We buy for a group of public research laboratories, which move optical fibres, lenses and samples on their benches. We are tendering for a small motorised linear positioning stage, supplied without its motor.

1. Volume is 500 a year. Aim for a unit price below €550.
2. Travel is 15 mm, with fixed limits that survive a run at full speed.
3. Mounted horizontally, it carries 5 kg, centred, and gives 40 N of thrust both ways at the payload face.
4. It stays within 95 x 50 x 28 mm, with the moving part at either end and the motor left out. Mass is at most 250 g.
5. Straightness and flatness of travel are within 8 µm, and two-way repeatability within ±10 µm.
6. It reaches 15 mm/s lightly loaded, moves at most 10 µm per full motor step, and keeps its position with the current off.
7. Motors are tendered separately: 200-step steppers with a 20 mm frame and 0.03 N m. They have four M2 threads on a 16 mm square, a pilot of 15 x 1.5 mm and a 4 mm shaft, 15 mm long at most.
8. Our payload plates use M3 screws in two rows 40 mm apart. From the middle these stand at -30, -15, 0 and 30 mm in one row, and at -30, 0, 15 and 30 mm in the other. Two 3 mm dowels stand at (-15, -13.5) and (15, 13.5).
9. Benches have M2.5 threads on 65 x 40 mm, reached from above.
10. Our limit sensors need two M3 threads in one long side, 19 mm apart and 3.6 mm above the bench.
11. Our technicians must be able to change a motor with the stage bolted down, and to correct guide wear with hand tools.
12. Use is indoors and dry. No cable may move.

We expect a precision engineering firm with machining, grinding, sheet work and moulding, and suppliers of castings, coatings, springs and motion components.

# The design

**What the loads come to**

The payload weighs 50 N. The 40 N of thrust acts at the payload face, so it also tips the carriage. Speed and step size fix the lead of the drive, and the rule against moving cables keeps motor and sensors on the fixed side. The hard job is fitting guides, drive and a 20 mm motor face into 50 x 28 mm.

**Two guides with the drive between them**

| Choice | Taken | Weighed against it |
|---|---|---|
| Guide | Crossed rollers, bought as a matched set | A dovetail slide costs less, but its sliding friction works against ±10 µm. Recirculating balls add a ripple as they enter and leave the load. |
| Motor | In line, outside the base | Beside the drive, the width is two guides of 12, a 12 mm nut and a 20 mm motor: 56 mm, over the 50 allowed. |
| Drive | Plain lead screw | A ball screw runs lighter, but costs more and doesn't hold with the current off. |
| Lead | 1 mm | 0.5 mm needs 1,800 rpm for 15 mm/s. 2 mm has a lead angle of at least 8 degrees, too steep to hold. |
| Screw support | Two bearings at the motor end | A third bearing at the free end adds a wall and a bore to align. |

The section is 45 x 25 mm. The rollers run 16 mm each side of the centre and 15 mm above the bench; the screw lies at 12 mm.

**Guides and their preload**

Rails are 60 mm long. The cage is 50 mm and moves half as far as the carriage, 4 mm each way, so 1 mm stays free at each end. A cage that creeps would soon use that up, so the set has a pinion in each cage, running on racks in the rails.

Half of the 24 rollers carry the downward load: 50 / 12 / cos 45° = 6 N each on average. The thrust acts 13 mm above the screw and tips the carriage with 0.52 N m. Over the 45 mm between the outermost rollers that is 12 N.

A gib, drawn by three M2 screws, presses one fixed rail outward. At 0.02 N m each screw pulls 0.02 / (0.2 x 0.002) = 50 N. The gib pivots on a heel in the base and passes 55 to 78 N to the rail, depending on where it touches. The other three rails are driven home on a lip of the base and two shoulders of the carriage.

**A screw that holds with the current off**

The screw is Tr 5 x 1. On a mean diameter of 4.5 mm its lead angle is 4.0 degrees. PTFE grease with friction 0.08 gives a friction angle of 4.7 degrees on the 15 degree flank, so the screw holds, by a small margin. Full thrust takes 40 x 0.00225 x tan 8.8° = 0.014 N m, about half the motor's torque. One full step is 5 µm, and 15 mm/s is 900 rpm.

The screw overhangs its bearings by 40 mm. At the overhang's weakest diameter, 3.4 mm, it buckles at π² x 193,000 x 6.56 / (4 x 40²) = 1,950 N.

The bearings are a matched pair, 4 x 9 x 4 mm, ground to 20 N of preload. A pair keeps contact up to about 2.8 times its preload, or 56 N, so the thrust doesn't unload it.

**A nut without play**

The acetal nut has three threaded fingers. A spring pushes a steel collar up an 18 degree ramp on them and closes them on both flanks. Its rate is 0.4 N/mm, and 10.5 mm of compression gives 4.2 N. A thrust of 40 N spreads the fingers with 40 x tan 15° = 10.7 N, which pushes the collar back with at most 10.7 x tan 18° = 3.5 N, so they stay shut. Under an overload they open by 0.15 mm and meet the collar's plain bore, with 0.35 mm of thread depth still engaged.

At full thrust the flanks carry about 0.9 MPa: 40 N on 43 mm², after the slits. The nut's drag is estimated at 0.007 N m, still to be tested.

**Stops below the screw**

The nut bracket's toe runs in a pocket in the base's floor and meets its ends at ±8 mm, 0.5 mm beyond the travel. I take 200 N for a run at full speed, an estimate. On about 7.5 mm² of contact that is just under 30 MPa. The screw's share of this force also loads the nut and the bearings, so the bearings' static axial rating has to be checked against it before release.

**A motor that comes off from above**

The motor is screwed to its mount on the bench. The mount's keel slides into a slot in the base, and two M2 screws hold it from above. A cut-out in the carriage, 22 mm wide, clears the 20 mm barrel and leaves these screws in reach. Holes over the slit beam coupling, 10 x 20 mm, reach its set screws. A 15 mm shaft ends 1 mm short of the lead screw.

**Pieces for 500 a year**

| Pieces | Material | Process | What it asks of the shape |
|---|---|---|---|
| Base, carriage, motor block, motor mount, nut bracket, retainer | Aluminium 6061-T6, black anodised | Milling | Round pocket corners; seats that work together cut in one set-up |
| Gib | Stainless steel 304 | Laser cutting, then tapping | A flat plate |
| Lead screw, nut shell, nut collar, locknut | Stainless steel 303 | Turning | Reliefs beside the lead screw's collar and threads |
| Lead nut | Acetal | Turning, then slitting | Pilot, ramp and threads in one chucking |
| Nut spring | Stainless steel 304 | Coiling | Closed ends |
| Label | PET film | Cutting | None |

Castings would need tools, and every seat would still be milled. The guide set, bearing pair, coupling, wire inserts and screws are bought. The bare stage has no cables or hoses.

**Order of assembly**

1. Wind the inserts into the carriage, turn it on its back and lay both guides in it. The inner rails lie on two rests, which clear them by 0.2 mm in use.
2. Fit the gib to the base.
3. Build the screw with bearings and locknut, push it into the block and fit the retainer and coupling. Wind the nut on.
4. Screw this drive into the base, lower the base onto the rails, and run all rail screws in snug.
5. Set the preload, then tighten the rail screws to 1 N m.
6. Run the nut up to the bearings, let it centre itself, and tighten its bracket.
7. Fit the motor mount.

**Check against the tender**

| Need | Verdict |
|---|---|
| Price below €550 | Not costed: quotes at 500 a year are needed before release. The bought guides, plain screw and one-ended bearings serve it. |
| 15 mm travel, limits | Travel met, with stops at ±8 mm. Impact to be tested, once the bearings' rating is checked. |
| 5 kg, 40 N | Motor torque is enough for the thrust, at 0.014 N m in the thread, or 0.021 even if all of the nut's estimated drag came on top, against 0.03; the press fit that carries it toward the free end is to be tested. Payload is on average 6 N a roller and preload up to 9 N; with the tipping load added, the worst roller is to be confirmed with the guide maker. |
| 95 x 50 x 28 mm | Met: 83 mm long at the outer stop, 45.2 wide over the label, 25 high |
| 250 g | Met on an estimate of 200 g |
| Straightness, flatness, repeatability | To be tested |
| 15 mm/s | To be tested with the chosen motor |
| 10 µm a step | Met: 5 µm |
| Holds with current off | To be tested: it holds at friction 0.08, but by a small margin |
| Motor, payload, bench and sensor faces | Met: motor holes on a 16 mm square round a 15 x 1.6 mm pilot bore, payload rows 40 mm apart with holes and dowels at the places asked, bench holes on 65 x 40 mm, sensor threads 19 mm apart and 3.6 mm up. The carriage uncovers the bench screws as it travels. |
| Motor change in place | Met when the coupling's set screw faces up. Turning it there with a failed motor is to be tested. A screw that holds can't be turned by pushing the carriage, so its free tip has a screwdriver slot, 0.8 mm wide and 1.2 mm deep, at the cost of one more cut. A 3.5 mm blade reaches it from the free end, through the nut's 5.6 mm bore where the carriage covers it. |
| Guide wear | Met, but the stage comes off the bench, because the fixed rails' screws enter from below |
| Indoors, no moving cable | Met. Guides and screw are open and greased. |

I accept some thin places for the low height: 0.8 mm under the coupling in the mount's keel, 1 mm over it in the block, and 1.2 mm under the bracket screws' heads. Toward the free end, a press fit alone carries the nut's thrust. It is estimated to hold 270 N, still to be tested.

design.py (build123d, millimetres) builds the pieces and their assembly, and ends with product, the parts list, where each made piece names the folder of its shop programs. Its other words: bodies: what moves as one, the first standing still; joins: how the copies of a body hold; joints: a tree, each at 0 in the pose drawn; stops: copies that meet at the end of a range; couples: gears, screws, belts and cables; springs: their two ends; order: each copy with the way it comes from, and how far; show: about six seconds of the product at work; stands: false if it is held, hung or bolted down; mounted: what a wall, door or bench holds; carries: the load of its use; yearly: how many are made in a year; spec: the ratings, loads, sizes and flows of such a product; lead: screwed in along its way; drives: what moves each axis; tools: tool points with their payload; tolerances: datums, sizes and fits that matter, by piece. Part 1 of 2:

FILE: design.py
"""Miniature crossed roller stage, 45 x 25 mm in section, with 15 mm of travel on a lead screw."""

from math import acos, cos, degrees, pi, radians, sin, tan

from build123d import *


# Stage
WIDTH, HEIGHT = 45, 25
TRAVEL, OVERTRAVEL = 15, 0.5
STROKE = TRAVEL / 2 + OVERTRAVEL  # from the middle to each hard stop
AXIS_Z = 12  # of the lead screw
GUIDE_Y, GUIDE_Z = 16, 15  # centre line of each row of rollers
HOLE_ROW_Y = 20  # of the payload holes and the base's holes
EDGE_BREAK, CORNER_R, LEAD_IN, SMALL_BREAK, THREAD_MOUTH = 0.3, 0.4, 0.3, 0.2, 0.1
POCKET_R = 2.75  # inside corners of the milled pockets
FIT_PLAY = 0.03  # of the round pilots that locate the drive
SEAT_PLAY, SEAT_BAND = 0.05, 0.012  # of its milled tenon and keel, and plus or minus on each of their faces
PITCH = {2: 0.4, 2.5: 0.45, 3: 0.5}  # ISO metric coarse
CLEARANCE = {2: 2.2, 2.5: 2.7, 3: 3.4}
FINE_D, FINE_PITCH = 10, 0.5  # M10 x 0.5 between lead nut and nut shell
FINE_CORE = FINE_D - FINE_PITCH
RELIEF_W, RELIEF_DEPTH = 1.1, 0.4  # thread reliefs

# Guides: a bought, matched set of four rails and two anti-creep cages, in the standard size for 2 mm crossed rollers, 12 x 6 a pair
RAIL_L, RAIL_W, RAIL_H, RAIL_GAP = 60, 5.5, 6, 1
RAIL_BACK = RAIL_W + RAIL_GAP / 2
RAIL_HOLE_Y, RAIL_PITCH = RAIL_BACK - 2.5, 15
RAIL_HOLES_X = [(k - 1.5) * RAIL_PITCH for k in range(4)]
RAIL_CBORE_D, RAIL_CBORE_DEPTH = 4.4, 2.1
END_SCREW_Y = RAIL_BACK - RAIL_W / 2
END_THREAD, END_DRILLED = 3.7, 4.4
ROLLER_D, ROLLER_L, ROLLER_EDGE = 2, 1.8, 0.15
VEE_RELIEF_W, VEE_RELIEF_Y = 0.6, 1.6

# Anti-creep gear
MODULE, PRESSURE_ANGLE, SHIFT, BACKLASH = 0.3, 20, 0.3, 0.03
PINION_TEETH, PINION_T, STUB_D, PINION_L = 12, 0.4, 0.5, 2
PINION_R = MODULE * PINION_TEETH / 2
PINION_LINE = PINION_R + SHIFT * MODULE
MESH_PLAY = 0.06  # each rack stands back so far, so that only the rollers carry load
RACK_LINE = PINION_LINE + MESH_PLAY
RACK_GAPS, RACK_L, RACK_BACK_Y = 11, 10.6, 2.7
RACK_POCKET_R, RACK_POCKET_L = 4, 8  # run-out radius, and length of the flat floor

# Cage: it holds its rollers and its pinion captive
CAGE_L, CAGE_T, CAGE_H, CAGE_R, CAGE_PLAY = 50, 0.8, 5, 0.5, 0.06
ROLLER_FIRST, ROLLER_PITCH, ROLLERS_A_SIDE = 5, 3.5, 6
ROLLERS_X = sorted(way * (ROLLER_FIRST + k * ROLLER_PITCH) for way in (-1, 1) for k in range(ROLLERS_A_SIDE))
ROLLERS = [Location((x, 0, 0), (-45 if k % 2 else 45, 0, 0)) for k, x in enumerate(ROLLERS_X)]
HOLDER_L, HOLDER_SIDE, WHEEL_WINDOW_L = 6.5, 1.8, 4.7

# Carriage
CARRIAGE_L = 65
CARRIAGE_Z = GUIDE_Z + RAIL_H / 2
CARRIAGE_T = HEIGHT - CARRIAGE_Z
SHOULDER_Y, SHOULDER_H = GUIDE_Y + RAIL_BACK, 0.7  # a shoulder behind each outer rail squares the carriage to the travel and backs the preload
UNDERCUT_W, UNDERCUT_H = 32.5, 2
REST_GAP, REST_X0, REST_X1 = 0.2, -26, 12  # the inner rails lie on two rests while the carriage is on its back, and clear them in use
WEB_W, WEB_H = 21, 1.2  # between the rests
BAND_W, BAND_DEPTH = 22, 0.5
CUTOUT_L = 15.5
NOTCH_W, NOTCH_DEPTH = 6.6, 3.5
SIDE_GROOVE_Z, SIDE_GROOVE_H = 5.6, 1
SIDE_GROOVE_DEPTH = 0.8
OUTER_SCREWS = [(x, way * (GUIDE_Y + RAIL_HOLE_Y)) for way in (-1, 1) for x in RAIL_HOLES_X]
PAYLOAD_PITCH = 15
PAYLOAD_HOLES = [(way * k * PAYLOAD_PITCH, way * HOLE_ROW_Y) for way in (-1, 1) for k in (-2, 0, 1, 2)]
INSERT_D, INSERT_L, INSERT_SUNK = 3.65, 4.5, 0.2  # DIN 8140 wire insert, M3 x 1.5 d
INSERT_CREASE = 0.4
DOWEL_D, DOWEL_Y = 3, 13.5
DOWEL_HOLES = [(way * PAYLOAD_PITCH, way * DOWEL_Y) for way in (-1, 1)]
BRACKET_X, BRACKET_SCREW_Y = -19, 7
BRACKET_SCREWS = [(BRACKET_X, way * BRACKET_SCREW_Y) for way in (-1, 1)]
CBORE_D, CBORE_DEPTH = {2.5: 5, 3: 6.2}, {2.5: 2.7, 3: 3.3}
BRACKET_T = 6
KEYWAY_W, KEYWAY_L = BRACKET_T + 0.1, 25  # holds the nut bracket square; along it the nut centres on the screw

# Base
BASE_L = 70
BASE_X0 = -CARRIAGE_L / 2
BASE_X1 = BASE_X0 + BASE_L
LEDGE_H, RIB_Y, RIB_H = 7.5, 15, GUIDE_Z - RAIL_H / 2
CHANNEL_W, FLOOR_H = 19, 5.5
LIP_Y, LIP_L, LIP_H = GUIDE_Y - RAIL_BACK, 54, 0.8  # datum of the near inner rail
CRADLE_W, CRADLE_L = 20.1, 7  # takes the barrel of the motor mount
STEP_X, STEP_Z, KEEL_W = 33.4, 9, 12  # the mount sits on two steps, with its keel between them
RECESS, RECESS_Z = 5, 4.75
CORNER_HOLES = [(x, way * HOLE_ROW_Y) for way in (-1, 1) for x in (BASE_X0 + RECESS / 2, BASE_X1 - RECESS / 2)]
LEDGE_HOLES_X = (-25, 15, 30)
LEDGE_HOLES = [(x, way * HOLE_ROW_Y) for way in (-1, 1) for x in LEDGE_HOLES_X]
SENSOR_PITCH, SENSOR_Z = 19, 3.6
SENSOR_HOLES_X = [-SENSOR_PITCH / 2, SENSOR_PITCH / 2]
SENSOR_THREAD, SENSOR_DRILLED = 5, 6.25
INNER_SCREWS = [(x, way * (GUIDE_Y - RAIL_HOLE_Y)) for way in (-1, 1) for x in RAIL_HOLES_X]  # from the underside

# Hard stops: the toe of the nut bracket meets the ends of a pocket in the floor, with 30 MPa at the 200 N of a run into them at full speed
STOP_L, STOP_W, STOP_DEPTH = 2 * STROKE + BRACKET_T, 13, 1.8

# Roller preload: three screws from the far side draw the gib against the far inner rail, while its foot bears on a heel in the channel.
# At 0.02 N m each they give the rollers 70 N; then the rail's own screws are tightened to 1 N m. After wear it is set again in the same way
GIB_L, GIB_H, GIB_T = 38, 9, 1.5
GIB_POCKET_L, GIB_HEEL_H, GIB_RELIEF = GIB_L + 2 * POCKET_R + 0.5, 1.5, 0.2
PRELOAD_X, PRELOAD_Z = [k * RAIL_PITCH for k in (-1, 0, 1)], (LEDGE_H + RIB_H) / 2
PRELOAD_SCREW_L, PRELOAD_HOLE_D, PRELOAD_SEAT_W = 6, 2.4, 10
PRELOAD_SEAT_Y = LIP_Y - GIB_T + PRELOAD_SCREW_L

# Motor mount; its face is that of a NEMA 8 stepper: 4 x M2 on 16 square, pilot 15 x 1.5, shaft 4 x 15 at most.
# The motor is screwed to it on the bench, and both go on and come off by two screws from above while the stage stays bolted down
MOTOR_X = 42.5
FLANGE, FLANGE_T = 20, 1.5
MOTOR_HOLE_PITCH = 16
PILOT_D, PILOT_DEPTH = 15, 1.6
BARREL_END, BARREL_FLAT, KEY_HOLE_D = 9.3, 4.8, 5  # lengths count from the motor face
HEEL = MOTOR_X - BASE_X1  # the step that stops on the end of the base
FLOOR_GAP = 0.2
KEEL_Z, LAND_Z = FLOOR_H + FLOOR_GAP - AXIS_Z, STEP_Z - AXIS_Z
KEEL_RELIEF_D, KEEL_RELIEF_OUT = 1.6, 0.5  # clears the corners between keel and lands
KEEL_RELIEFS = [(way * (KEEL_W / 2 + KEEL_RELIEF_OUT), LAND_Z - KEEL_RELIEF_OUT) for way in (-1, 1)]
MOUNT_SCREW_X, MOUNT_SCREW_Y, EAR_Z, EAR_R = -7, 7.8, 2.5, 2.1
MOUNT_SCREWS = [(MOUNT_SCREW_X, way * MOUNT_SCREW_Y) for way in (-1, 1)]
MOUNT_THREAD, MOUNT_DRILLED = 5.4, 6.6

# Motor block; lengths count from its bearing end
BLOCK_X, SEAM = 7, 0.1
BLOCK_L = MOTOR_X - BARREL_END - SEAM - BLOCK_X
NECK_W, NECK_TOP, NECK_KEY_HOLE_D = 15, 6.5, 3
TENON_DEPTH, TENON_R = 1, 3  # its sole is let into the floor of the channel
SOLE_Z = FLOOR_H - TENON_DEPTH - AXIS_Z
BLOCK_SCREW_X, BLOCK_SCREW_Y, BLOCK_THREAD, BLOCK_DRILLED = 10.8, 5.4, 5.1, 6.5  # from the underside
BLOCK_SCREWS = [(BLOCK_SCREW_X, way * BLOCK_SCREW_Y) for way in (-1, 1)]
SEAT_DEPTH, SHOULDER_BORE, COUPLING_BORE, COUPLING_BORE_DEPTH = 9, 7.4, 11, 12.9

# Screw bearings: a matched pair, back to back, whose maker grinds the rings to 20 N of preload when they are clamped face to face;
# it stays preloaded to 56 N of thrust
BEARING_BORE, BEARING_D, BEARING_W, INNER_RING_D, OUTER_RING_BORE = 4, 9, 4, 5.6, 5.9
STACK_X = BLOCK_X + SEAT_DEPTH
BEARINGS_X = [STACK_X - k * BEARING_W for k in (2, 1)]
LOCKNUT_D, LOCKNUT_L, LOCKNUT_FLATS, LOCKNUT_FLATS_L = 6.6, 4.2, 5.5, 1.8
LOCKNUT_NOSE_D, LOCKNUT_NOSE_L = 5.4, 0.4

# Retainer: a plate whose spigot clamps the outer rings, on four screws at 0.1 N m; it stays off the block with the narrowest pair of ISO 492
RETAINER_H, RETAINER_T, RETAINER_R, RETAINER_GAP = 12.4, 2, 1.9, 0.6
SPIGOT_D, SPIGOT_L = BEARING_D - FIT_PLAY, BEARINGS_X[0] - BLOCK_X + RETAINER_GAP
RETAINER_X = BLOCK_X - RETAINER_GAP - RETAINER_T
RETAINER_SCREWS = [(u * (NECK_W / 2 - RETAINER_R), v * (RETAINER_H / 2 - RETAINER_R)) for u, v in ((1, 1), (1, -1), (-1, -1), (-1, 1))]
RETAINER_THREAD, RETAINER_DRILLED = 4.8, 6

# Coupling
COUPLING_X, COUPLING_D, COUPLING_L, HUB_L, HUB_BORE, BEAM_BORE = MOTOR_X - 22, 10, 20, 6, 3, 4.4
COUPLING_SLITS, COUPLING_SLIT, COUPLING_WEB = 6, 0.4, 1
MOTOR_SHAFT_D, SET_SCREW_IN, SET_SCREW_L, SET_SCREW_KEY = 4, 1.8, 2.5, 0.9
SET_SCREWS_X = [COUPLING_X + SET_SCREW_IN, COUPLING_X + COUPLING_L - SET_SCREW_IN]

# Lead screw, Tr 5 x 1, run in PTFE grease; lengths count from its free tip
TIP_X, SCREW_D, TIP_CHAMFER = -32, 5, 0.8
LEAD, FLANK_ANGLE, CREST_GAP, GROOVE_TIP = 1, 15, 0.25, 0.235
SCREW_ROOT_D = SCREW_D - LEAD - 2 * CREST_GAP
THREAD_L, RUNOUT_D, RUNOUT_W, COLLAR_D = 33.5, 3.4, 1.5, 5.4
COLLAR_END, JOURNAL_END, LOCK_THREAD_END = BEARINGS_X[0] - TIP_X, STACK_X - TIP_X - RELIEF_W - 0.2, COUPLING_X - TIP_X
COLLAR_RELIEF_D = BEARING_BORE - 0.2  # undercut at the collar: the R0.1 corner of the bearing clears it, and the ring seats on its face
SCREW_L = LOCK_THREAD_END + HUB_L
DRIVE_END_D, DRIVE_FLAT, DRIVE_FLAT_L = HUB_BORE - 0.01, 1.2, 5.5  # the flat runs on past the coupling's set screw
CENTRE_D, CENTRE_DEPTH = 1, 0.9  # centre holes in both ends
TIP_SLOT_W, TIP_SLOT_DEPTH = 0.8, 1.2  # a screwdriver in the free tip turns the coupling's set screws up for a motor change; cut after the turning

# Anti-backlash nut; lengths count from its front face
NUT_X, NUT_HEAD_D, NUT_HEAD_L, NUT_FLATS, NUT_FLATS_ANGLE = -32.3, 12, 0.8, 11, 60
NUT_RECESS_D, NUT_RECESS_L = 6.5, 0.6
NUT_SLOT_W, NUT_SLOT_DEPTH, NUT_SLOT_ANGLE = 1.5, 0.3, 300
SHELL_BORE = 8.6
NUT_MOUNT_END, NUT_BOSS_D, NUT_BOSS_END = 4.9, SHELL_BORE - FIT_PLAY, 10.2  # the boss is its pilot in the shell
NUT_L, NUT_TIP_D, NUT_TIP_L = 25.3, 7.3, 2.5  # the tip leads the collar on
NUT_GUIDE_D, NUT_GUIDE_END = 5.6, 16.3  # its thread begins here, and stays wholly on the screw from stop to stop
NUT_MINOR_D, NUT_ROOT_D = SCREW_ROOT_D + 2 * CREST_GAP, SCREW_D + 2 * CREST_GAP
FINGERS, FINGER_D, SLIT_W, SLIT_START = 3, 7.6, 1.5, 11.5

# A spring pushes a steel collar up a greased ramp on the fingers, which closes them on both flanks, holds them shut at the rated thrust and follows their wear.
# The ramp is too steep to lock, so the collar backs off for warmth, run-out and an error in the nut's height.
# Under an overload the fingers meet the collar's plain bore before their thread can jump
RAMP_ANGLE, RAMP_Z, RAMP_TOP_D = 18, 20.8, 8.5
RAMP_TAPER = 2 * tan(radians(RAMP_ANGLE))
TAKE_UP_Z, TAKE_UP_L, TAKE_UP_D, TAKE_UP_BORE, TAKE_UP_NOSE_D, TAKE_UP_NOSE_L = 16.8, 5.5, 11, 7.9, 9, 3.5
SPRING_WIRE, SPRING_D, SPRING_COILS, SPRING_FREE_L = 0.6, 10.4, 3, 15

# Nut bracket and nut shell
BRACKET_W, BRACKET_BODY_W, BRACKET_TOE_W, BRACKET_R = 19, 13, 5, 1.6
BRACKET_TOP, BRACKET_EAR_Z, BRACKET_KNEE, BRACKET_DROP = CARRIAGE_Z + UNDERCUT_H - AXIS_Z, 3.5, -3, 8
BRACKET_BORE, BRACKET_THREAD, BRACKET_DRILLED = 10.6, 6, 6.8  # tapped right through the ears
SHELL_X, SHELL_D = NUT_X + NUT_HEAD_L, 12
SHELL_BODY_L = BRACKET_X - BRACKET_T / 2 - SHELL_X
SHELL_NOSE_D, SHELL_L = BRACKET_BORE + 0.04, SHELL_BODY_L + BRACKET_T - 0.5  # pressed in dry; the fit alone carries the thrust toward the free end
SHELL_THREAD, SHELL_CORE_END = 5.3, 6.1
SHELL_LOCK_Z, CUP_D = 7.7, 1  # two opposed cup points bite into the nut's plain boss, at whatever angle its head has seated
SPRING_X = SHELL_X + SHELL_L
SPRING_L = NUT_X + TAKE_UP_Z + TAKE_UP_NOSE_L - SPRING_X

# Label
LABEL_L, LABEL_H, LABEL_T, LABEL_R = 24, 5, 0.15, 1.8
LABEL_X, LABEL_Z = -20.1, 20.7

# Screws: head diameter, head height, key
CAP_HEAD = {2: (3.8, 2, 1.5), 2.5: (4.5, 2.5, 2), 3: (5.5, 3, 2.5)}
KNURL_TEETH, KNURL_DEPTH, KNURL_H = 36, 0.08, 2.2
PAN_D, PAN_H, PAN_RIM, PAN_TOP_D, END_SCREW_L = 5, 2.1, 0.9, 2.9, 3
CROSS_L, CROSS_W, CROSS_DEPTH = 2.6, 0.6, 1.3

UP = (Align.CENTER, Align.CENTER, Align.MIN)
DOWN = (Align.CENTER, Align.CENTER, Align.MAX)


def point_length(d):
    """Length of a twist drill's 118 degree point."""
    return d / 2 / tan(radians(59))


def both_sides(half):
    """A symmetric outline from its right half."""
    return half + [(-u, v) for u, v in reversed(half)]


def plain_hole(d, depth, lead_in=LEAD_IN):
    """Sinks a hole with a chamfered mouth at each current location."""
    Cylinder(d / 2, depth, align=DOWN, mode=Mode.SUBTRACT)
    if lead_in:
        Cone(d / 2, d / 2 + lead_in, lead_in, align=DOWN, mode=Mode.SUBTRACT)


def blind_thread(d, depth, drilled):
    """Sinks a tapped hole, with its core hole and drill point, at each current location."""
    core = d - PITCH[d]
    plain_hole(d, depth, THREAD_MOUTH)
    plain_hole(core, drilled, 0)
    with Locations((0, 0, -drilled)):
        Cone(0, core / 2, point_length(core), align=DOWN, mode=Mode.SUBTRACT)


def counterbore(d, depth, lead_in=0):
    """Sinks the clearance hole and the head's room for a socket screw at each current location."""
    plain_hole(CBORE_D[d], CBORE_DEPTH[d], lead_in)
    plain_hole(CLEARANCE[d], depth, 0)


def taper_d(z):
    """Diameter of the ramp's cone at a length from the nut's front face."""
    return FINGER_D + RAMP_TAPER * (z - RAMP_Z)


def taper_z(d):
    """Length from the nut's front face at which the ramp's cone has a diameter."""
    return RAMP_Z + (d - FINGER_D) / RAMP_TAPER


def half_section(points):
    """The section of a turned piece from its corners, as (diameter, z)."""
    with BuildSketch(Plane.XZ, mode=Mode.PRIVATE) as section:
        with BuildLine():
            Polyline([(d / 2, z) for d, z in points], close=True)
        make_face()
    return section.sketch


def thread_groove(root_d, open_d):
    """One right-hand turn of a trapezoidal groove that opens from root_d toward open_d."""
    mouth = GROOVE_TIP + abs(open_d - root_d) * tan(radians(FLANK_ANGLE))
    section = half_section([(root_d, -GROOVE_TIP / 2), (open_d, -mouth / 2), (open_d, mouth / 2), (root_d, GROOVE_TIP / 2)])
    with BuildPart(mode=Mode.PRIVATE) as groove:
        with BuildLine() as path:
            Helix(LEAD, LEAD, root_d / 2)
        sweep(section, path.line, is_frenet=True)
    return groove.part


def make_base():
    centre_x = (BASE_X0 + BASE_X1) / 2
    with BuildPart() as base:
        with BuildSketch():
            with Locations((centre_x, 0)):
                RectangleRounded(BASE_L, WIDTH, CORNER_R)
        extrude(amount=LEDGE_H)
        chamfer(base.edges().group_by(Axis.Z)[0], EDGE_BREAK)
        with Locations((centre_x, 0, LEDGE_H)):
            Box(BASE_L, 2 * RIB_Y, RIB_H - LEDGE_H, align=UP)
        with Locations((0, 0, RIB_H)):
            Box(LIP_L, LIP_Y, LIP_H, align=(Align.CENTER, Align.MAX, Align.MIN))
        # Screw channel with the gib's pocket, and the steps and cradle for the motor mount
        with BuildSketch(Plane.XY.offset(FLOOR_H)):
            with Locations((STEP_X, 0)):
                RectangleRounded(2 * BASE_L, CHANNEL_W, POCKET_R, align=(Align.MAX, Align.CENTER))
                Rectangle(BASE_L, KEEL_W + SEAT_PLAY)
            RectangleRounded(GIB_POCKET_L, LIP_Y, POCKET_R, align=(Align.CENTER, Align.MIN))
        extrude(amount=RIB_H, mode=Mode.SUBTRACT)
        with BuildSketch(Plane.XY.offset(STEP_Z)):
            with Locations((BASE_X1, 0)):
                RectangleRounded(2 * CRADLE_L, CRADLE_W, POCKET_R)
                Rectangle(2 * CRADLE_L, CHANNEL_W)
        extrude(amount=RIB_H, mode=Mode.SUBTRACT)
        # Relief above the gib's heel, and seats for the preload screws
        with BuildSketch(Plane.XY.offset(FLOOR_H + GIB_HEEL_H)):
            RectangleRounded(GIB_POCKET_L, LIP_Y + GIB_RELIEF, POCKET_R, align=(Align.CENTER, Align.MIN))
        extrude(amount=RIB_H, mode=Mode.SUBTRACT)
        with BuildSketch(Plane.XY.offset(LEDGE_H)):
            with Locations([(x, PRELOAD_SEAT_Y) for x in PRELOAD_X]):
                RectangleRounded(PRELOAD_SEAT_W, PRELOAD_SEAT_W, POCKET_R, align=(Align.CENTER, Align.MIN))
        extrude(amount=RIB_H, mode=Mode.SUBTRACT)
        # Pockets in the floor: the hard stops, and the seat of the motor block
        with BuildSketch(Plane.XY.offset(FLOOR_H)):
            with Locations((BRACKET_X, 0)):
                RectangleRounded(STOP_L, STOP_W, POCKET_R)
        extrude(amount=-STOP_DEPTH, mode=Mode.SUBTRACT)
        with BuildSketch(Plane.XY.offset(FLOOR_H)):
            with Locations((BLOCK_X + BLOCK_L / 2, 0)):
                RectangleRounded(BLOCK_L + SEAT_PLAY, NECK_W + SEAT_PLAY, POCKET_R)
        extrude(amount=-TENON_DEPTH, mode=Mode.SUBTRACT)
        # Corner recesses for M2.5 socket screws
        with BuildSketch(Plane.XY.offset(RECESS_Z)):
            with Locations((centre_x, 0)), GridLocations(BASE_L, WIDTH, 2, 2):
                RectangleRounded(2 * RECESS, 2 * RECESS, RECESS / 2)
        extrude(amount=LEDGE_H, mode=Mode.SUBTRACT)
        chamfer([e for e in base.edges().filter_by(Axis.X) if abs(e.center().Y) > HOLE_ROW_Y and e.center().Z > RECESS_Z + 1], EDGE_BREAK)
        with Locations([(x, y, RECESS_Z) for x, y in CORNER_HOLES]):
            plain_hole(CLEARANCE[2.5], RECESS_Z, 0)
        with Locations([(x, y, LEDGE_H) for x, y in LEDGE_HOLES]):
            plain_hole(3, LEDGE_H)
        with Locations([Location((x, y, 0), (180, 0, 0)) for x, y in INNER_SCREWS]):
            counterbore(3, RIB_H)
        with Locations([Location((BLOCK_X + x, y, 0), (180, 0, 0)) for x, y in BLOCK_SCREWS]):
            counterbore(2.5, FLOOR_H)
        with Locations([(MOTOR_X + x, y, STEP_Z) for x, y in MOUNT_SCREWS]):
            blind_thread(2, MOUNT_THREAD, MOUNT_DRILLED)
        with Locations([Location((x, RIB_Y, PRELOAD_Z), (-90, 0, 0)) for x in PRELOAD_X]):
            plain_hole(PRELOAD_HOLE_D, RIB_Y - LIP_Y, 0)
        with Locations(Plane.XZ.offset(WIDTH / 2)), Locations([(x, SENSOR_Z) for x in SENSOR_HOLES_X]):
            blind_thread(3, SENSOR_THREAD, SENSOR_DRILLED)
    return base.part


def make_carriage():
    band_z = CARRIAGE_T - BAND_DEPTH
    with BuildPart() as carriage:
        with BuildSketch():
            RectangleRounded(CARRIAGE_L, WIDTH, CORNER_R)
            with Locations((CARRIAGE_L / 2, 0)):
                RectangleRounded(2 * CUTOUT_L, BAND_W, POCKET_R, mode=Mode.SUBTRACT)
        extrude(amount=CARRIAGE_T)
        with BuildSketch():
            RectangleRounded(CARRIAGE_L, WIDTH, CORNER_R)
            Rectangle(CARRIAGE_L, 2 * SHOULDER_Y, mode=Mode.SUBTRACT)
        extrude(amount=-SHOULDER_H)
        # Notches for the rail screws, open to the edge
        with BuildSketch(Plane.XY.offset(CARRIAGE_T)):
            for x, y in OUTER_SCREWS:
                SlotCenterPoint((x, y * WIDTH / 2 / abs(y)), (x, y), NOTCH_W)
        extrude(amount=-NOTCH_DEPTH, mode=Mode.SUBTRACT)
        top_edges = carriage.edges().group_by(Axis.Z)[-1]
        chamfer([e for e in top_edges if abs(e.center().Y) > RIB_Y and abs(e.center().X) < CARRIAGE_L / 2 - 2 * CORNER_R], EDGE_BREAK)
        with Locations((0, 0, band_z)):
            Box(CARRIAGE_L, BAND_W, BAND_DEPTH, align=UP, mode=Mode.SUBTRACT)
        # Underside: the rests, the web between them, the undercut at both ends and the bracket's keyway
        Box(CARRIAGE_L, UNDERCUT_W, REST_GAP, align=UP, mode=Mode.SUBTRACT)
        Box(CARRIAGE_L, WEB_W, WEB_H, align=UP, mode=Mode.SUBTRACT)
        with BuildSketch():
            with Locations((REST_X0 - CARRIAGE_L / 2, 0), (REST_X1 + CARRIAGE_L / 2, 0)):
                RectangleRounded(CARRIAGE_L, UNDERCUT_W, POCKET_R)
            with Locations((BRACKET_X, 0)):
                RectangleRounded(KEYWAY_W, KEYWAY_L, POCKET_R)
        extrude(amount=UNDERCUT_H, mode=Mode.SUBTRACT)
        with Locations((RAIL_PITCH, -WIDTH / 2, SIDE_GROOVE_Z)):
            Box(RAIL_PITCH, 2 * SIDE_GROOVE_DEPTH, SIDE_GROOVE_H, mode=Mode.SUBTRACT)
        with Locations([(x, y, CARRIAGE_T - NOTCH_DEPTH) for x, y in OUTER_SCREWS]):
            plain_hole(CLEARANCE[3], CARRIAGE_T, 0)
        with Locations([(x, y, CARRIAGE_T) for x, y in PAYLOAD_HOLES]):
            plain_hole(INSERT_D, CARRIAGE_T, THREAD_MOUTH)
        with Locations([(x, y, CARRIAGE_T) for x, y in DOWEL_HOLES]):
            plain_hole(DOWEL_D, CARRIAGE_T, SMALL_BREAK)
        with Locations([(x, y, band_z) for x, y in BRACKET_SCREWS]):
            counterbore(3, CARRIAGE_T, SMALL_BREAK)
    return carriage.part


BARREL = both_sides([(BARREL_FLAT / 2, FLANGE / 2), (FLANGE / 2, BARREL_FLAT / 2), (FLANGE / 2, -BARREL_FLAT / 2), (BARREL_FLAT / 2, -FLANGE / 2)])
KEEL = both_sides([(KEEL_W / 2 - LEAD_IN, KEEL_Z), (KEEL_W / 2, KEEL_Z + LEAD_IN), (KEEL_W / 2, LAND_Z)])


def make_motor_mount():
    """Its origin is on the axis, at the motor face."""
    with BuildPart() as mount:
        with BuildSketch(Plane.YZ):
            RectangleRounded(FLANGE, FLANGE, CORNER_R)
            with GridLocations(MOTOR_HOLE_PITCH, MOTOR_HOLE_PITCH, 2, 2):
                Circle(CLEARANCE[2] / 2, mode=Mode.SUBTRACT)
        extrude(amount=-FLANGE_T)
        with BuildSketch(Plane.YZ.offset(-FLANGE_T)):
            Polygon(BARREL[::-1], align=None)
        extrude(amount=FLANGE_T - BARREL_END)
        # Keel and lands, as far as the heel
        with BuildSketch(Plane.YZ.offset(-HEEL)):
            with Locations((0, LAND_Z)):
                Rectangle(FLANGE, FLANGE, align=(Align.CENTER, Align.MAX))
            Polygon(KEEL, align=None, mode=Mode.SUBTRACT)
            with Locations(KEEL_RELIEFS):
                Circle(KEEL_RELIEF_D / 2)
        extrude(amount=-BARREL_END, mode=Mode.SUBTRACT)
        # Ears for the hold-down screws
        with BuildSketch(Plane.XY.offset(EAR_Z)):
            with Locations((MOUNT_SCREW_X + EAR_R, 0)), GridLocations(0, 2 * (MOUNT_SCREW_Y - EAR_R) + FLANGE, 1, 2):
                RectangleRounded(FLANGE, FLANGE, EAR_R, align=(Align.MAX, Align.CENTER))
        extrude(amount=FLANGE, mode=Mode.SUBTRACT)
        with Locations([(x, y, EAR_Z) for x, y in MOUNT_SCREWS]):
            plain_hole(CLEARANCE[2], EAR_Z - LAND_Z, 0)
        # Motor pilot, coupling room, and the key hole over the coupling's set screw
        with Locations(Plane.YZ):
            plain_hole(PILOT_D, PILOT_DEPTH)
            plain_hole(COUPLING_BORE, BARREL_END, 0)
        with Locations((SET_SCREWS_X[1] - MOTOR_X, 0, FLANGE / 2)):
            plain_hole(KEY_HOLE_D, FLANGE / 2, SMALL_BREAK)
    return mount.part


def make_motor_block():
    """Its origin is on the axis, at the bearing end."""
    tenon_top = SOLE_Z + TENON_DEPTH + FLOOR_GAP
    with BuildPart() as block:
        with BuildSketch(Plane.XY.offset(SOLE_Z)):
            RectangleRounded(BLOCK_L, NECK_W, TENON_R, align=(Align.MIN, Align.CENTER))
        extrude(amount=tenon_top - SOLE_Z)
        chamfer(block.edges().group_by(Axis.Z)[0], LEAD_IN)
        with Locations((0, 0, tenon_top)):
            Box(BLOCK_L, NECK_W, NECK_TOP - tenon_top, align=(Align.MIN, Align.CENTER, Align.MIN))
        chamfer(block.edges().group_by(Axis.Z)[-1], SMALL_BREAK)
        # Bearing seat, its shoulder and the retainer's threads
        with Locations(Plane.ZY):
            plain_hole(BEARING_D, SEAT_DEPTH)
            plain_hole(SHOULDER_BORE, BLOCK_L, 0)
            with Locations([(z, y) for y, z in RETAINER_SCREWS]):
                blind_thread(2, RETAINER_THREAD, RETAINER_DRILLED)
        # Coupling room, and the key hole over its set screw
        with Locations(Plane.YZ.offset(BLOCK_L)):
            plain_hole(COUPLING_BORE, COUPLING_BORE_DEPTH, 0)
            with Locations((0, 0, -COUPLING_BORE_DEPTH)):
                Cone(0, COUPLING_BORE / 2, point_length(COUPLING_BORE), align=DOWN, mode=Mode.SUBTRACT)
        with Locations((SET_SCREWS_X[0] - BLOCK_X, 0, NECK_TOP)):
            plain_hole(NECK_KEY_HOLE_D, NECK_TOP)
        with Locations([Location((x, y, SOLE_Z), (180, 0, 0)) for x, y in BLOCK_SCREWS]):
            blind_thread(2.5, BLOCK_THREAD, BLOCK_DRILLED)
    return block.part


BRACKET = both_sides([(BRACKET_TOE_W / 2, -BRACKET_DROP), (BRACKET_BODY_W / 2, BRACKET_KNEE), (BRACKET_BODY_W / 2, BRACKET_EAR_Z),
                      (BRACKET_W / 2, BRACKET_EAR_Z), (BRACKET_W / 2, BRACKET_TOP)])
BRACKET_RADII = [BRACKET_R if (abs(y), z) == (BRACKET_BODY_W / 2, BRACKET_EAR_Z) else CORNER_R for y, z in BRACKET]


def make_nut_bracket():
    with BuildPart() as bracket:
        with BuildSketch(Plane.YZ) as outline:
            Polygon(BRACKET, align=None)
            for corner, r in zip(BRACKET, BRACKET_RADII):
                fillet(outline.vertices().sort_by_distance(corner)[0], r)
        extrude(amount=BRACKET_T / 2, both=True)
        chamfer([edge for face in bracket.faces().filter_by(Axis.X) for edge in face.edges()], SMALL_BREAK)
        with Locations(Plane.ZY.offset(BRACKET_T / 2)):
            plain_hole(BRACKET_BORE, BRACKET_T, SMALL_BREAK)
        with Locations([(0, y, BRACKET_TOP) for _, y in BRACKET_SCREWS]):
            blind_thread(3, BRACKET_THREAD, BRACKET_DRILLED)
    return bracket.part


def make_gib():
    with BuildPart() as gib:
        with BuildSketch():
            RectangleRounded(GIB_L, GIB_H, CORNER_R, align=(Align.CENTER, Align.MIN))
        extrude(amount=GIB_T)
        with Locations([(x, PRELOAD_Z - FLOOR_H, GIB_T) for x in PRELOAD_X]):
            plain_hole(2, GIB_T, 0)
    return gib.part


def rack_pocket():
    """Outline of the pocket in the bottom of a rail's groove."""
    with BuildSketch(mode=Mode.PRIVATE) as pocket:
        with Locations((0, RACK_POCKET_R - RACK_BACK_Y)):
            SlotCenterToCenter(RACK_POCKET_L, 2 * RACK_POCKET_R)
    return pocket.sketch


def make_rail():
    """Its origin is on the rollers' centre line; the groove opens toward +y."""
    with BuildPart() as rail:
        with BuildSketch(Plane.YZ) as section:
            with Locations((-END_SCREW_Y, 0)):
                Rectangle(RAIL_W, RAIL_H)
            chamfer(section.vertices(), EDGE_BREAK)
            Rectangle(ROLLER_D, ROLLER_D, rotation=45, mode=Mode.SUBTRACT)
            Rectangle(2 * VEE_RELIEF_Y, VEE_RELIEF_W, mode=Mode.SUBTRACT)
        extrude(amount=RAIL_L / 2, both=True)
        extrude(rack_pocket(), amount=VEE_RELIEF_W / 2, both=True, mode=Mode.SUBTRACT)
        # Each hole is tapped M3 from the seat, and counterbored from the other side
        with Locations([(x, -RAIL_HOLE_Y, RAIL_H / 2) for x in RAIL_HOLES_X]):
            plain_hole(RAIL_CBORE_D, RAIL_CBORE_DEPTH, 0)
            plain_hole(3, RAIL_H, 0)
        with Locations([Location((way * RAIL_L / 2, -END_SCREW_Y, 0), (0, way * 90, 0)) for way in (-1, 1)]):
            blind_thread(2.5, END_THREAD, END_DRILLED)
    return rail.part


def make_rack():
    slope = tan(radians(PRESSURE_ANGLE))
    gap = pi * MODULE / 2 + BACKLASH
    half = [(gap / 2 - 1.25 * MODULE * slope, -1.25 * MODULE), (gap / 2 + MODULE * slope, MODULE)]
    with BuildPart() as rack:
        with BuildSketch():
            add(rack_pocket())
            with Locations((0, MODULE - RACK_LINE)):
                Rectangle(RACK_L, RACK_BACK_Y, align=(Align.CENTER, Align.MAX), mode=Mode.INTERSECT)
            with Locations((0, -RACK_LINE)), GridLocations(pi * MODULE, 0, RACK_GAPS, 1):
                Polygon(both_sides(half), align=None, mode=Mode.SUBTRACT)
        extrude(amount=VEE_RELIEF_W / 2, both=True)
    return rack.part


def make_pinion():
    base_r = PINION_R * cos(radians(PRESSURE_ANGLE))
    root_r, tip_r = PINION_LINE - 1.25 * MODULE, PINION_LINE + MODULE
    thickness = MODULE * (pi / 2 + 2 * SHIFT * tan(radians(PRESSURE_ANGLE))) - BACKLASH

    def involute(r):
        return tan(acos(base_r / r)) - acos(base_r / r)

    def flank(r, way):
        angle = thickness / (2 * PINION_R) + involute(PINION_R) - involute(r)
        return way * r * sin(angle), r * cos(angle)

    with BuildSketch() as tooth:
        with BuildLine():
            for way in (-1, 1):
                Line((0, 0), flank(base_r, way))
                ThreePointArc(flank(base_r, way), flank((base_r + tip_r) / 2, way), flank(tip_r, way))
            ThreePointArc(flank(tip_r, -1), (0, tip_r), flank(tip_r, 1))
        make_face()
    with BuildPart() as pinion:
        with BuildSketch():
            Circle(root_r)
            with PolarLocations(0, PINION_TEETH):
                add(tooth.sketch)
        extrude(amount=PINION_T / 2, both=True)
        Cylinder(STUB_D / 2, PINION_L)
    return pinion.part


def make_cage():
    with BuildPart() as cage:
        with BuildSketch(Plane.XZ):
            RectangleRounded(CAGE_L, CAGE_H, CAGE_R)
        extrude(amount=CAGE_T / 2, both=True)
        # The pinion's holder fills the grooves, and has a closed journal for each stub
        with BuildSketch(Plane.YZ):
            Rectangle(HOLDER_SIDE, HOLDER_SIDE, rotation=45)
        extrude(amount=HOLDER_L / 2, both=True)
        Box(WHEEL_WINDOW_L, WHEEL_WINDOW_L, PINION_T + CAGE_PLAY, mode=Mode.SUBTRACT)
        Cylinder((STUB_D + CAGE_PLAY) / 2, PINION_L + CAGE_PLAY, mode=Mode.SUBTRACT)
        # Each pocket wraps its roller's side and both end faces, so that its mouths are 0.5 narrower than the roller
        with Locations(ROLLERS):
            Cylinder((ROLLER_D + CAGE_PLAY) / 2, ROLLER_L + CAGE_PLAY, mode=Mode.SUBTRACT)
    return cage.part


SCREW_PROFILE = [
    (SCREW_D - 2 * TIP_CHAMFER, 0), (SCREW_D, TIP_CHAMFER), (SCREW_D, THREAD_L), (RUNOUT_D, THREAD_L), (RUNOUT_D, THREAD_L + RUNOUT_W),
    (COLLAR_D, THREAD_L + RUNOUT_W), (COLLAR_D, COLLAR_END), (COLLAR_RELIEF_D, COLLAR_END),
    (COLLAR_RELIEF_D, COLLAR_END + RELIEF_W), (BEARING_BORE, COLLAR_END + RELIEF_W), (BEARING_BORE, JOURNAL_END),
    (BEARING_BORE - 2 * RELIEF_DEPTH, JOURNAL_END), (BEARING_BORE - 2 * RELIEF_DEPTH, JOURNAL_END + RELIEF_W),
    (BEARING_BORE, JOURNAL_END + RELIEF_W), (BEARING_BORE, LOCK_THREAD_END - LEAD_IN), (BEARING_BORE - 2 * LEAD_IN, LOCK_THREAD_END),
    (DRIVE_END_D, LOCK_THREAD_END), (DRIVE_END_D, SCREW_L - LEAD_IN), (DRIVE_END_D - 2 * LEAD_IN, SCREW_L),
]


def make_lead_screw():
    groove = thread_groove(SCREW_ROOT_D, SCREW_D + 0.2)
    with BuildPart() as screw:
        revolve(half_section([(0, CENTRE_DEPTH), (CENTRE_D, 0), *SCREW_PROFILE, (CENTRE_D, SCREW_L), (0, SCREW_L - CENTRE_DEPTH)]), Axis.Z)
        for turn in range(-1, int(THREAD_L / LEAD) + 1):
            with Locations((0, 0, turn * LEAD)):
                add(groove, mode=Mode.SUBTRACT)
        with Locations((-DRIVE_FLAT, 0, SCREW_L)):
            Box(DRIVE_END_D, DRIVE_END_D, DRIVE_FLAT_L, align=(Align.MAX, Align.CENTER, Align.MAX), mode=Mode.SUBTRACT)
        Box(TIP_SLOT_W, 2 * SCREW_D, TIP_SLOT_DEPTH, align=UP, mode=Mode.SUBTRACT)
    return screw.part


NUT_FINGER_PROFILE = [(NUT_BOSS_D, NUT_BOSS_END), (FINGER_D, NUT_BOSS_END), (FINGER_D, RAMP_Z), (RAMP_TOP_D, taper_z(RAMP_TOP_D)),
                      (RAMP_TOP_D, NUT_L - NUT_TIP_L), (NUT_TIP_D, NUT_L)]


def make_lead_nut():
    relief_d, relief_end = FINE_D - 2 * RELIEF_DEPTH, NUT_HEAD_L + RELIEF_W
    groove = thread_groove(NUT_ROOT_D, NUT_MINOR_D - 0.2)
    first_groove = TIP_X - NUT_X + LEAD / 2  # half a lead from the screw's own groove
    with BuildPart() as nut:
        revolve(half_section([
            (NUT_RECESS_D, 0), (NUT_HEAD_D - 2 * SMALL_BREAK, 0), (NUT_HEAD_D, SMALL_BREAK), (NUT_HEAD_D, NUT_HEAD_L), (relief_d, NUT_HEAD_L),
            (relief_d, relief_end), (FINE_D, relief_end), (FINE_D, NUT_MOUNT_END - LEAD_IN), (FINE_D - 2 * LEAD_IN, NUT_MOUNT_END),
            (NUT_BOSS_D, NUT_MOUNT_END), *NUT_FINGER_PROFILE,
            (NUT_MINOR_D + 2 * LEAD_IN, NUT_L), (NUT_MINOR_D, NUT_L - LEAD_IN), (NUT_MINOR_D, NUT_GUIDE_END),
            (NUT_GUIDE_D, NUT_GUIDE_END), (NUT_GUIDE_D, NUT_RECESS_L), (NUT_RECESS_D, NUT_RECESS_L)]), Axis.Z)
        for turn in range(int(NUT_GUIDE_END / LEAD) - 2, int(NUT_L / LEAD) + 1):
            with Locations((0, 0, first_groove + turn * LEAD)):
                add(groove, mode=Mode.SUBTRACT)
        # Slits part the thread into three fingers
        for k in range(FINGERS):
            with BuildSketch(Plane.YZ.rotated((0, 0, 90 + k * 360 / FINGERS))):
                with Locations((0, NUT_L)):
                    SlotOverall(2 * (NUT_L - SLIT_START), SLIT_W, rotation=90)
            extrude(amount=FINGER_D, mode=Mode.SUBTRACT)
        # Spanner flats on the head, and the grease slot in its face
        with PolarLocations(NUT_FLATS / 2, 2, NUT_FLATS_ANGLE):
            Box(NUT_HEAD_D, NUT_HEAD_D, NUT_HEAD_L, align=(Align.MIN, Align.CENTER, Align.MIN), mode=Mode.SUBTRACT)
        with Locations(Rot(0, 0, NUT_SLOT_ANGLE)):
            Box(NUT_HEAD_D, NUT_SLOT_W, NUT_SLOT_DEPTH, align=(Align.MIN, Align.CENTER, Align.MIN), mode=Mode.SUBTRACT)
    return nut.part


def make_nut_shell():
    with BuildPart() as shell:
        revolve(half_section([
            (FINE_D + 2 * THREAD_MOUTH, 0), (SHELL_D - 2 * SMALL_BREAK, 0), (SHELL_D, SMALL_BREAK), (SHELL_D, SHELL_BODY_L),
            (SHELL_NOSE_D, SHELL_BODY_L), (SHELL_NOSE_D, SHELL_L - 2 * SMALL_BREAK), (SHELL_NOSE_D - 2 * SMALL_BREAK, SHELL_L),
            (SHELL_BORE, SHELL_L), (SHELL_BORE, SHELL_CORE_END + point_length(FINE_CORE - SHELL_BORE)), (FINE_CORE, SHELL_CORE_END),
            (FINE_CORE, SHELL_THREAD), (FINE_D, SHELL_THREAD), (FINE_D, THREAD_MOUTH)]), Axis.Z)
        with Locations(Location((0, SHELL_D / 2, SHELL_LOCK_Z), (-90, 0, 0))):
            plain_hole(2, SHELL_D, 0)
    return shell.part


def make_nut_collar():
    with BuildPart() as collar:
        revolve(half_section([
            (TAKE_UP_BORE, taper_z(TAKE_UP_BORE) - TAKE_UP_Z), (TAKE_UP_BORE, 0), (TAKE_UP_NOSE_D, 0), (TAKE_UP_NOSE_D, TAKE_UP_NOSE_L), (TAKE_UP_D, TAKE_UP_NOSE_L),
            (TAKE_UP_D, TAKE_UP_L - SMALL_BREAK), (TAKE_UP_D - 2 * SMALL_BREAK, TAKE_UP_L), (taper_d(TAKE_UP_Z + TAKE_UP_L), TAKE_UP_L)]), Axis.Z)
    return collar.part


def make_nut_spring():
    with BuildPart() as spring:
        Cylinder(SPRING_D / 2, SPRING_L, align=UP)
        Hole(SPRING_D / 2 - SPRING_WIRE)
    return spring.part


def make_retainer():
    with BuildPart() as retainer:
        with BuildSketch():
            RectangleRounded(RETAINER_H, NECK_W, RETAINER_R)
            with Locations([(z, y) for y, z in RETAINER_SCREWS]):
                Circle(CLEARANCE[2] / 2, mode=Mode.SUBTRACT)
        extrude(amount=RETAINER_T)
        Cylinder(SPIGOT_D / 2, RETAINER_T + SPIGOT_L, align=UP)
        Hole(SHOULDER_BORE / 2)
    return retainer.part


def make_locknut():
    with BuildPart() as locknut:
        revolve(half_section([
            (BEARING_BORE + 2 * THREAD_MOUTH, 0), (LOCKNUT_NOSE_D, 0), (LOCKNUT_NOSE_D, LOCKNUT_NOSE_L),
            (LOCKNUT_D - 2 * SMALL_BREAK, LOCKNUT_NOSE_L), (LOCKNUT_D, LOCKNUT_NOSE_L + SMALL_BREAK), (LOCKNUT_D, LOCKNUT_L),
            (BEARING_BORE, LOCKNUT_L), (BEARING_BORE, THREAD_MOUTH)]), Axis.Z)
        with Locations((0, 0, LOCKNUT_L)), GridLocations(LOCKNUT_FLATS + LOCKNUT_D, 0, 2, 1):
            Box(LOCKNUT_D, LOCKNUT_D, LOCKNUT_FLATS_L, align=DOWN, mode=Mode.SUBTRACT)
    return locknut.part


def make_label():
    with BuildPart() as label:
        with BuildSketch():
            RectangleRounded(LABEL_L, LABEL_H, LABEL_R)
        extrude(amount=LABEL_T)
    return label.part


def make_roller():
    with BuildPart() as roller:
        Cylinder(ROLLER_D / 2, ROLLER_L)
        chamfer(roller.edges().filter_by(GeomType.CIRCLE), ROLLER_EDGE)
    return roller.part


def make_inner_ring():
    with BuildPart() as ring:
        Cylinder(INNER_RING_D / 2, BEARING_W, align=UP)
        Hole(BEARING_BORE / 2)
    return ring.part


def make_outer_ring():
    with BuildPart() as ring:
        Cylinder(BEARING_D / 2, BEARING_W, align=UP)
        chamfer(ring.edges().filter_by(GeomType.CIRCLE), 0.1)
        Hole(OUTER_RING_BORE / 2)
    return ring.part


def make_coupling():
    beam_pitch = (COUPLING_L - 2 * HUB_L) / COUPLING_SLITS
    with BuildPart() as coupling:
        Cylinder(COUPLING_D / 2, COUPLING_L, align=UP)
        chamfer(coupling.edges().filter_by(GeomType.CIRCLE), LEAD_IN)
        Hole(HUB_BORE / 2)
        with Locations((0, 0, COUPLING_L)):
            plain_hole(MOTOR_SHAFT_D, HUB_L)
        with Locations((0, 0, HUB_L)):
            Cylinder(BEAM_BORE / 2, COUPLING_L - 2 * HUB_L, align=UP, mode=Mode.SUBTRACT)
        for k in range(COUPLING_SLITS):
            with Locations(Location((0, 0, HUB_L + (k + 0.5) * beam_pitch), (0, 0, 90 * k))), GridLocations(COUPLING_D + COUPLING_WEB, 0, 2, 1):
                Box(COUPLING_D, COUPLING_D, COUPLING_SLIT, mode=Mode.SUBTRACT)
        with Locations([Location((-COUPLING_D / 2, 0, x - COUPLING_X), (0, -90, 0)) for x in SET_SCREWS_X]):
            plain_hole(2, COUPLING_D / 2, 0)
    return coupling.part


def make_cap_screw(d, length, knurled=False):
    head_d, head_h, key = CAP_HEAD[d]
    with BuildPart() as screw:
        Cylinder(head_d / 2, head_h, align=UP)
        chamfer(screw.edges().sort_by(Axis.Z)[-1], d / 12)
        Cylinder(d / 2, length, align=DOWN)
        chamfer(screw.edges().sort_by(Axis.Z)[0], 0.12 * d)
        with BuildSketch(Plane.XY.offset(head_h)):
            RegularPolygon(key / 2, 6, major_radius=False)
        extrude(amount=-0.55 * head_h, mode=Mode.SUBTRACT)
        if knurled:
            with BuildSketch():
                with PolarLocations(head_d / 2, KNURL_TEETH):
                    RegularPolygon(KNURL_DEPTH, 4)
            extrude(amount=KNURL_H, mode=Mode.SUBTRACT)
    return screw.part


def make_end_screw():
    with BuildPart() as screw:
        with BuildSketch(Plane.XZ):
            with BuildLine():
                Polyline((PAN_TOP_D / 2, PAN_H), (0, PAN_H), (0, 0), (PAN_D / 2, 0), (PAN_D / 2, PAN_RIM))
                RadiusArc((PAN_TOP_D / 2, PAN_H), (PAN_D / 2, PAN_RIM), PAN_H)
            make_face()
        revolve(axis=Axis.Z)
        Cylinder(2.5 / 2, END_SCREW_L, align=DOWN)
        chamfer(screw.edges().sort_by(Axis.Z)[0], 0.3)
        with BuildSketch(Plane.XY.offset(PAN_H)):
            with PolarLocations(0, 2, angular_range=180):
                Rectangle(CROSS_L, CROSS_W)
        extrude(amount=-CROSS_DEPTH, mode=Mode.SUBTRACT)
    return screw.part

def make_set_screw(cup_point=False):
    with BuildPart() as screw:
        Cylinder(2 / 2, SET_SCREW_L, align=DOWN)
        chamfer(screw.edges().sort_by(Axis.Z)[0], (2 - CUP_D) / 2 - THREAD_MOUTH if cup_point else 0.24)
        if cup_point:
            with Locations((0, 0, -SET_SCREW_L)):
                Cone(CUP_D / 2, 0, point_length(CUP_D), align=UP, mode=Mode.SUBTRACT)
        with BuildSketch():
            RegularPolygon(SET_SCREW_KEY / 2, 6, major_radius=False)
        extrude(amount=-0.4 * SET_SCREW_L, mode=Mode.SUBTRACT)
    return screw.part


def make_insert():
    with BuildPart() as insert:
        turns = [(3 + INSERT_CREASE * (1 - k % 2), -k * PITCH[3] / 2) for k in range(round(2 * INSERT_L / PITCH[3]) + 1)]
        revolve(half_section([*turns, (INSERT_D, -INSERT_L), (INSERT_D, 0)]), Axis.Z)
    return insert.part


def on_axis(x):
    """A turned piece on the screw's axis, its z toward the motor."""
    return Location((x, 0, AXIS_Z), (0, 90, 0))


GUIDES = [Location((0, way * GUIDE_Y, GUIDE_Z), (0, 0, 90 + way * 90)) for way in (-1, 1)]  # near, far
RAILS = [guide * Rot(0, 0, 180) for guide in GUIDES] + [guide * Rot(0, 180, 0) for guide in GUIDES]  # inner, outer

if __name__ == "__main__":
    rail, rack, cage, pinion, roller = make_rail(), make_rack(), make_cage(), make_pinion(), make_roller()
    inner_ring, outer_ring, insert = make_inner_ring(), make_outer_ring(), make_insert()
    end_screw, set_screw, lock_screw = make_end_screw(), make_set_screw(), make_set_screw(cup_point=True)
    inner_screw, outer_screw, bracket_screw = make_cap_screw(3, 12), make_cap_screw(3, 8, knurled=True), make_cap_screw(3, 6)
    block_screw, mount_screw = make_cap_screw(2.5, 6), make_cap_screw(2, 10)
    retainer_screw, preload_screw = make_cap_screw(2, 6), make_cap_screw(2, PRELOAD_SCREW_L)
    assembly = Compound(children=[
        Location((0, 0, 0)) * make_base(),  # Base-1
        Location((0, 0, CARRIAGE_Z)) * make_carriage(),  # Carriage-1
        Location((BLOCK_X, 0, AXIS_Z)) * make_motor_block(),  # Motor block-1
        Location((MOTOR_X, 0, AXIS_Z)) * make_motor_mount(),  # Motor mount-1
        Location((BRACKET_X, 0, AXIS_Z)) * make_nut_bracket(),  # Nut bracket-1
        Location((0, LIP_Y, FLOOR_H), (90, 0, 0)) * make_gib(),  # Gib-1
        *[place * rail for place in RAILS],  # Rail
        *[place * rack for place in RAILS],  # Rack
        *[place * Location((way * RAIL_L / 2, -END_SCREW_Y, 0), (0, way * 90, 0)) * end_screw for place in RAILS for way in (-1, 1)],  # End screw
        *[guide * cage for guide in GUIDES],  # Cage
        *[guide * pinion for guide in GUIDES],  # Pinion
        *[guide * place * roller for guide in GUIDES for place in ROLLERS],  # Roller
        on_axis(TIP_X) * make_lead_screw(),  # Lead screw-1
        on_axis(NUT_X) * make_lead_nut(),  # Lead nut-1
        on_axis(SHELL_X) * make_nut_shell(),  # Nut shell-1
        on_axis(NUT_X + TAKE_UP_Z) * make_nut_collar(),  # Nut collar-1
        on_axis(SPRING_X) * make_nut_spring(),  # Nut spring-1
        *[on_axis(x) * inner_ring for x in BEARINGS_X],  # Bearing inner ring
        *[on_axis(x) * outer_ring for x in BEARINGS_X],  # Bearing outer ring
        on_axis(STACK_X) * make_locknut(),  # Locknut-1
        on_axis(RETAINER_X) * make_retainer(),  # Retainer-1
        on_axis(COUPLING_X) * make_coupling(),  # Coupling-1
        Location((SET_SCREWS_X[0], 0, AXIS_Z + DRIVE_FLAT + SET_SCREW_L)) * set_screw,  # Set screw-1
        Location((SET_SCREWS_X[1], 0, AXIS_Z + MOTOR_SHAFT_D / 2 + SET_SCREW_L)) * set_screw,  # Set screw-2
        *[Location((SHELL_X + SHELL_LOCK_Z, way * (NUT_BOSS_D / 2 + SET_SCREW_L), AXIS_Z), (-way * 90, 0, 0)) * lock_screw for way in (-1, 1)],  # Lock screw
        *[Location((x, y, CBORE_DEPTH[3]), (180, 0, 0)) * inner_screw for x, y in INNER_SCREWS],  # Inner rail screw
        *[Location((x, y, HEIGHT - NOTCH_DEPTH)) * outer_screw for x, y in OUTER_SCREWS],  # Outer rail screw
        *[Location((x, PRELOAD_SEAT_Y, PRELOAD_Z), (-90, 0, 0)) * preload_screw for x in PRELOAD_X],  # Preload screw
        *[Location((BLOCK_X + x, y, CBORE_DEPTH[2.5]), (180, 0, 0)) * block_screw for x, y in BLOCK_SCREWS],  # Block screw
        *[Location((RETAINER_X, y, AXIS_Z + z), (0, -90, 0)) * retainer_screw for y, z in RETAINER_SCREWS],  # Retainer screw
        *[Location((MOTOR_X + x, y, AXIS_Z + EAR_Z)) * mount_screw for x, y in MOUNT_SCREWS],  # Mount screw
        *[Location((x, y, HEIGHT - BAND_DEPTH - CBORE_DEPTH[3])) * bracket_screw for x, y in BRACKET_SCREWS],  # Bracket screw
        *[Location((x, y, HEIGHT - INSERT_SUNK)) * insert for x, y in PAYLOAD_HOLES],  # Thread insert
        Location((LABEL_X, -WIDTH / 2, LABEL_Z), (90, 0, 0)) * make_label(),  # Label-1
    ])


def copies(name, first, last):
    return [f"{name}-{k}" for k in range(first, last + 1)]


def thread(male, d, pitch, start, end):
    return {"male": male, "d": d, "pitch": pitch, "from": start, "to": end}


def fine_thread(male, z0, z1, d=FINE_D):
    return thread(male, d, FINE_PITCH, [0, 0, z0], [0, 0, z1])


def held_faces(*points):
    """The faces of a tongue or slot that locates the drive."""
    return [{"at": list(point), "place": SEAT_BAND} for point in points]


def tenon_faces(x, z, play=0):
    """Sides and ends of the motor block's tenon, or of its pocket."""
    return held_faces(*[point for way in (-1, 1) for point in ((x, way * (NECK_W + play) / 2, z), (x + way * (BLOCK_L + play) / 2, 0, z))])


def keel_faces(x, z, play=0):
    """Sides of the motor mount's keel, or of its slot."""
    return held_faces(*[(x, way * (KEEL_W + play) / 2, z) for way in (-1, 1)])


def put(names, way, travel):
    return {"put": names, "from": way, "travel": travel}


ABOVE, BELOW, MOTOR_END, FREE_END, NEAR, FAR = [0, 0, 1], [0, 0, -1], [1, 0, 0], [-1, 0, 0], [0, -1, 0], [0, 1, 0]
ON_AXIS = [0, 0, AXIS_Z]
SCREW_SWEEP = 360 * STROKE / LEAD  # degrees from the middle to each hard stop
ANODISED, BLACK_SCREW = "#22231e anodised aluminium", "blackened steel"
GUIDE_SET = "anti-creep crossed roller guide, size 2 x 60, matched set"
BEARING_PAIR = "BEARING 684 ZZ, matched duplex pair DB, 20 N preload"
CAGE_ROLLERS = [copies("Roller", 1, len(ROLLERS)), copies("Roller", len(ROLLERS) + 1, 2 * len(ROLLERS))]
RAIL_THREADS = [*[thread(False, 3, PITCH[3], [x, -RAIL_HOLE_Y, -RAIL_H / 2], [x, -RAIL_HOLE_Y, RAIL_H / 2 - RAIL_CBORE_DEPTH]) for x in RAIL_HOLES_X],
                *[thread(False, 2.5, PITCH[2.5], [way * RAIL_L / 2, -END_SCREW_Y, 0], [way * (RAIL_L / 2 - END_THREAD), -END_SCREW_Y, 0]) for way in (-1, 1)]]


def guide_group(k):
    """One pair of rails, closed on its cage and meshed at mid-travel; a gripper carries it across the two backs."""
    pair = [f"{name}-{n}" for name in ("Rail", "Rack") for n in (k, k + 2)] + [f"Cage-{k}", f"Pinion-{k}", *CAGE_ROLLERS[k - 1]]
    ends = [copies("End screw", 2 * n - 1, 2 * n)[::1 if n in (2, 4) else -1] for n in (k, k + 2)]
    return {"group": f"guide {k}", "steps": [{"put": pair}, *[put(list(screws), way, 6) for screws, way in zip(zip(*ends), (FREE_END, MOTOR_END))]]}


product = {
    "name": "Miniature crossed roller stage, 15 mm travel",
    "yearly": 500,
    "pieces": {
        "Base": {"folder": "base", "material": "aluminium 6061-T6", "finish": ANODISED},
        "Carriage": {"folder": "carriage", "material": "aluminium 6061-T6", "finish": ANODISED},
        "Motor block": {"folder": "motor_block", "material": "aluminium 6061-T6", "finish": ANODISED},
        "Motor mount": {"folder": "motor_mount", "material": "aluminium 6061-T6", "finish": ANODISED},
        "Nut bracket": {"folder": "nut_bracket", "material": "aluminium 6061-T6", "finish": ANODISED},
        "Retainer": {"folder": "retainer", "material": "aluminium 6061-T6", "finish": ANODISED},
        "Gib": {"folder": "gib", "material": "stainless steel 304", "finish": "stainless steel"},
        "Lead screw": {"folder": "lead_screw", "material": "stainless steel 303", "finish": "stainless steel",
                       "threads": [fine_thread(True, JOURNAL_END + RELIEF_W, LOCK_THREAD_END, BEARING_BORE)]},
        "Lead nut": {"folder": "lead_nut", "material": "acetal (POM)", "finish": "#77786a plastic",
                     "threads": [fine_thread(True, NUT_HEAD_L + RELIEF_W, NUT_MOUNT_END)]},
        "Nut shell": {"folder": "nut_shell", "material": "stainless steel 303", "finish": "stainless steel", "threads": [fine_thread(False, 0, SHELL_THREAD)]},
        "Nut collar": {"folder": "nut_collar", "material": "stainless steel 303", "finish": "stainless steel"},
        "Nut spring": {"folder": "nut_spring", "material": "stainless steel 304", "finish": "stainless steel"},
        "Locknut": {"folder": "locknut", "material": "stainless steel 303", "finish": "stainless steel",
                    "threads": [fine_thread(False, 0, LOCKNUT_L, BEARING_BORE)]},
        "Label": {"folder": "label", "material": "PET", "finish": "#fbb614 plastic"},
        "Rail": {"bought": GUIDE_SET, "material": "bearing steel 100Cr6", "finish": "#e4e6d8 ground steel", "grams": 12.7, "threads": RAIL_THREADS},
        "Rack": {"bought": GUIDE_SET, "material": "brass C260", "finish": "brass", "grams": 0.04},
        "Cage": {"bought": GUIDE_SET, "material": "acetal (POM)", "finish": "black plastic", "grams": 0.23},
        "Pinion": {"bought": GUIDE_SET, "material": "brass C360", "finish": "brass", "grams": 0.04},
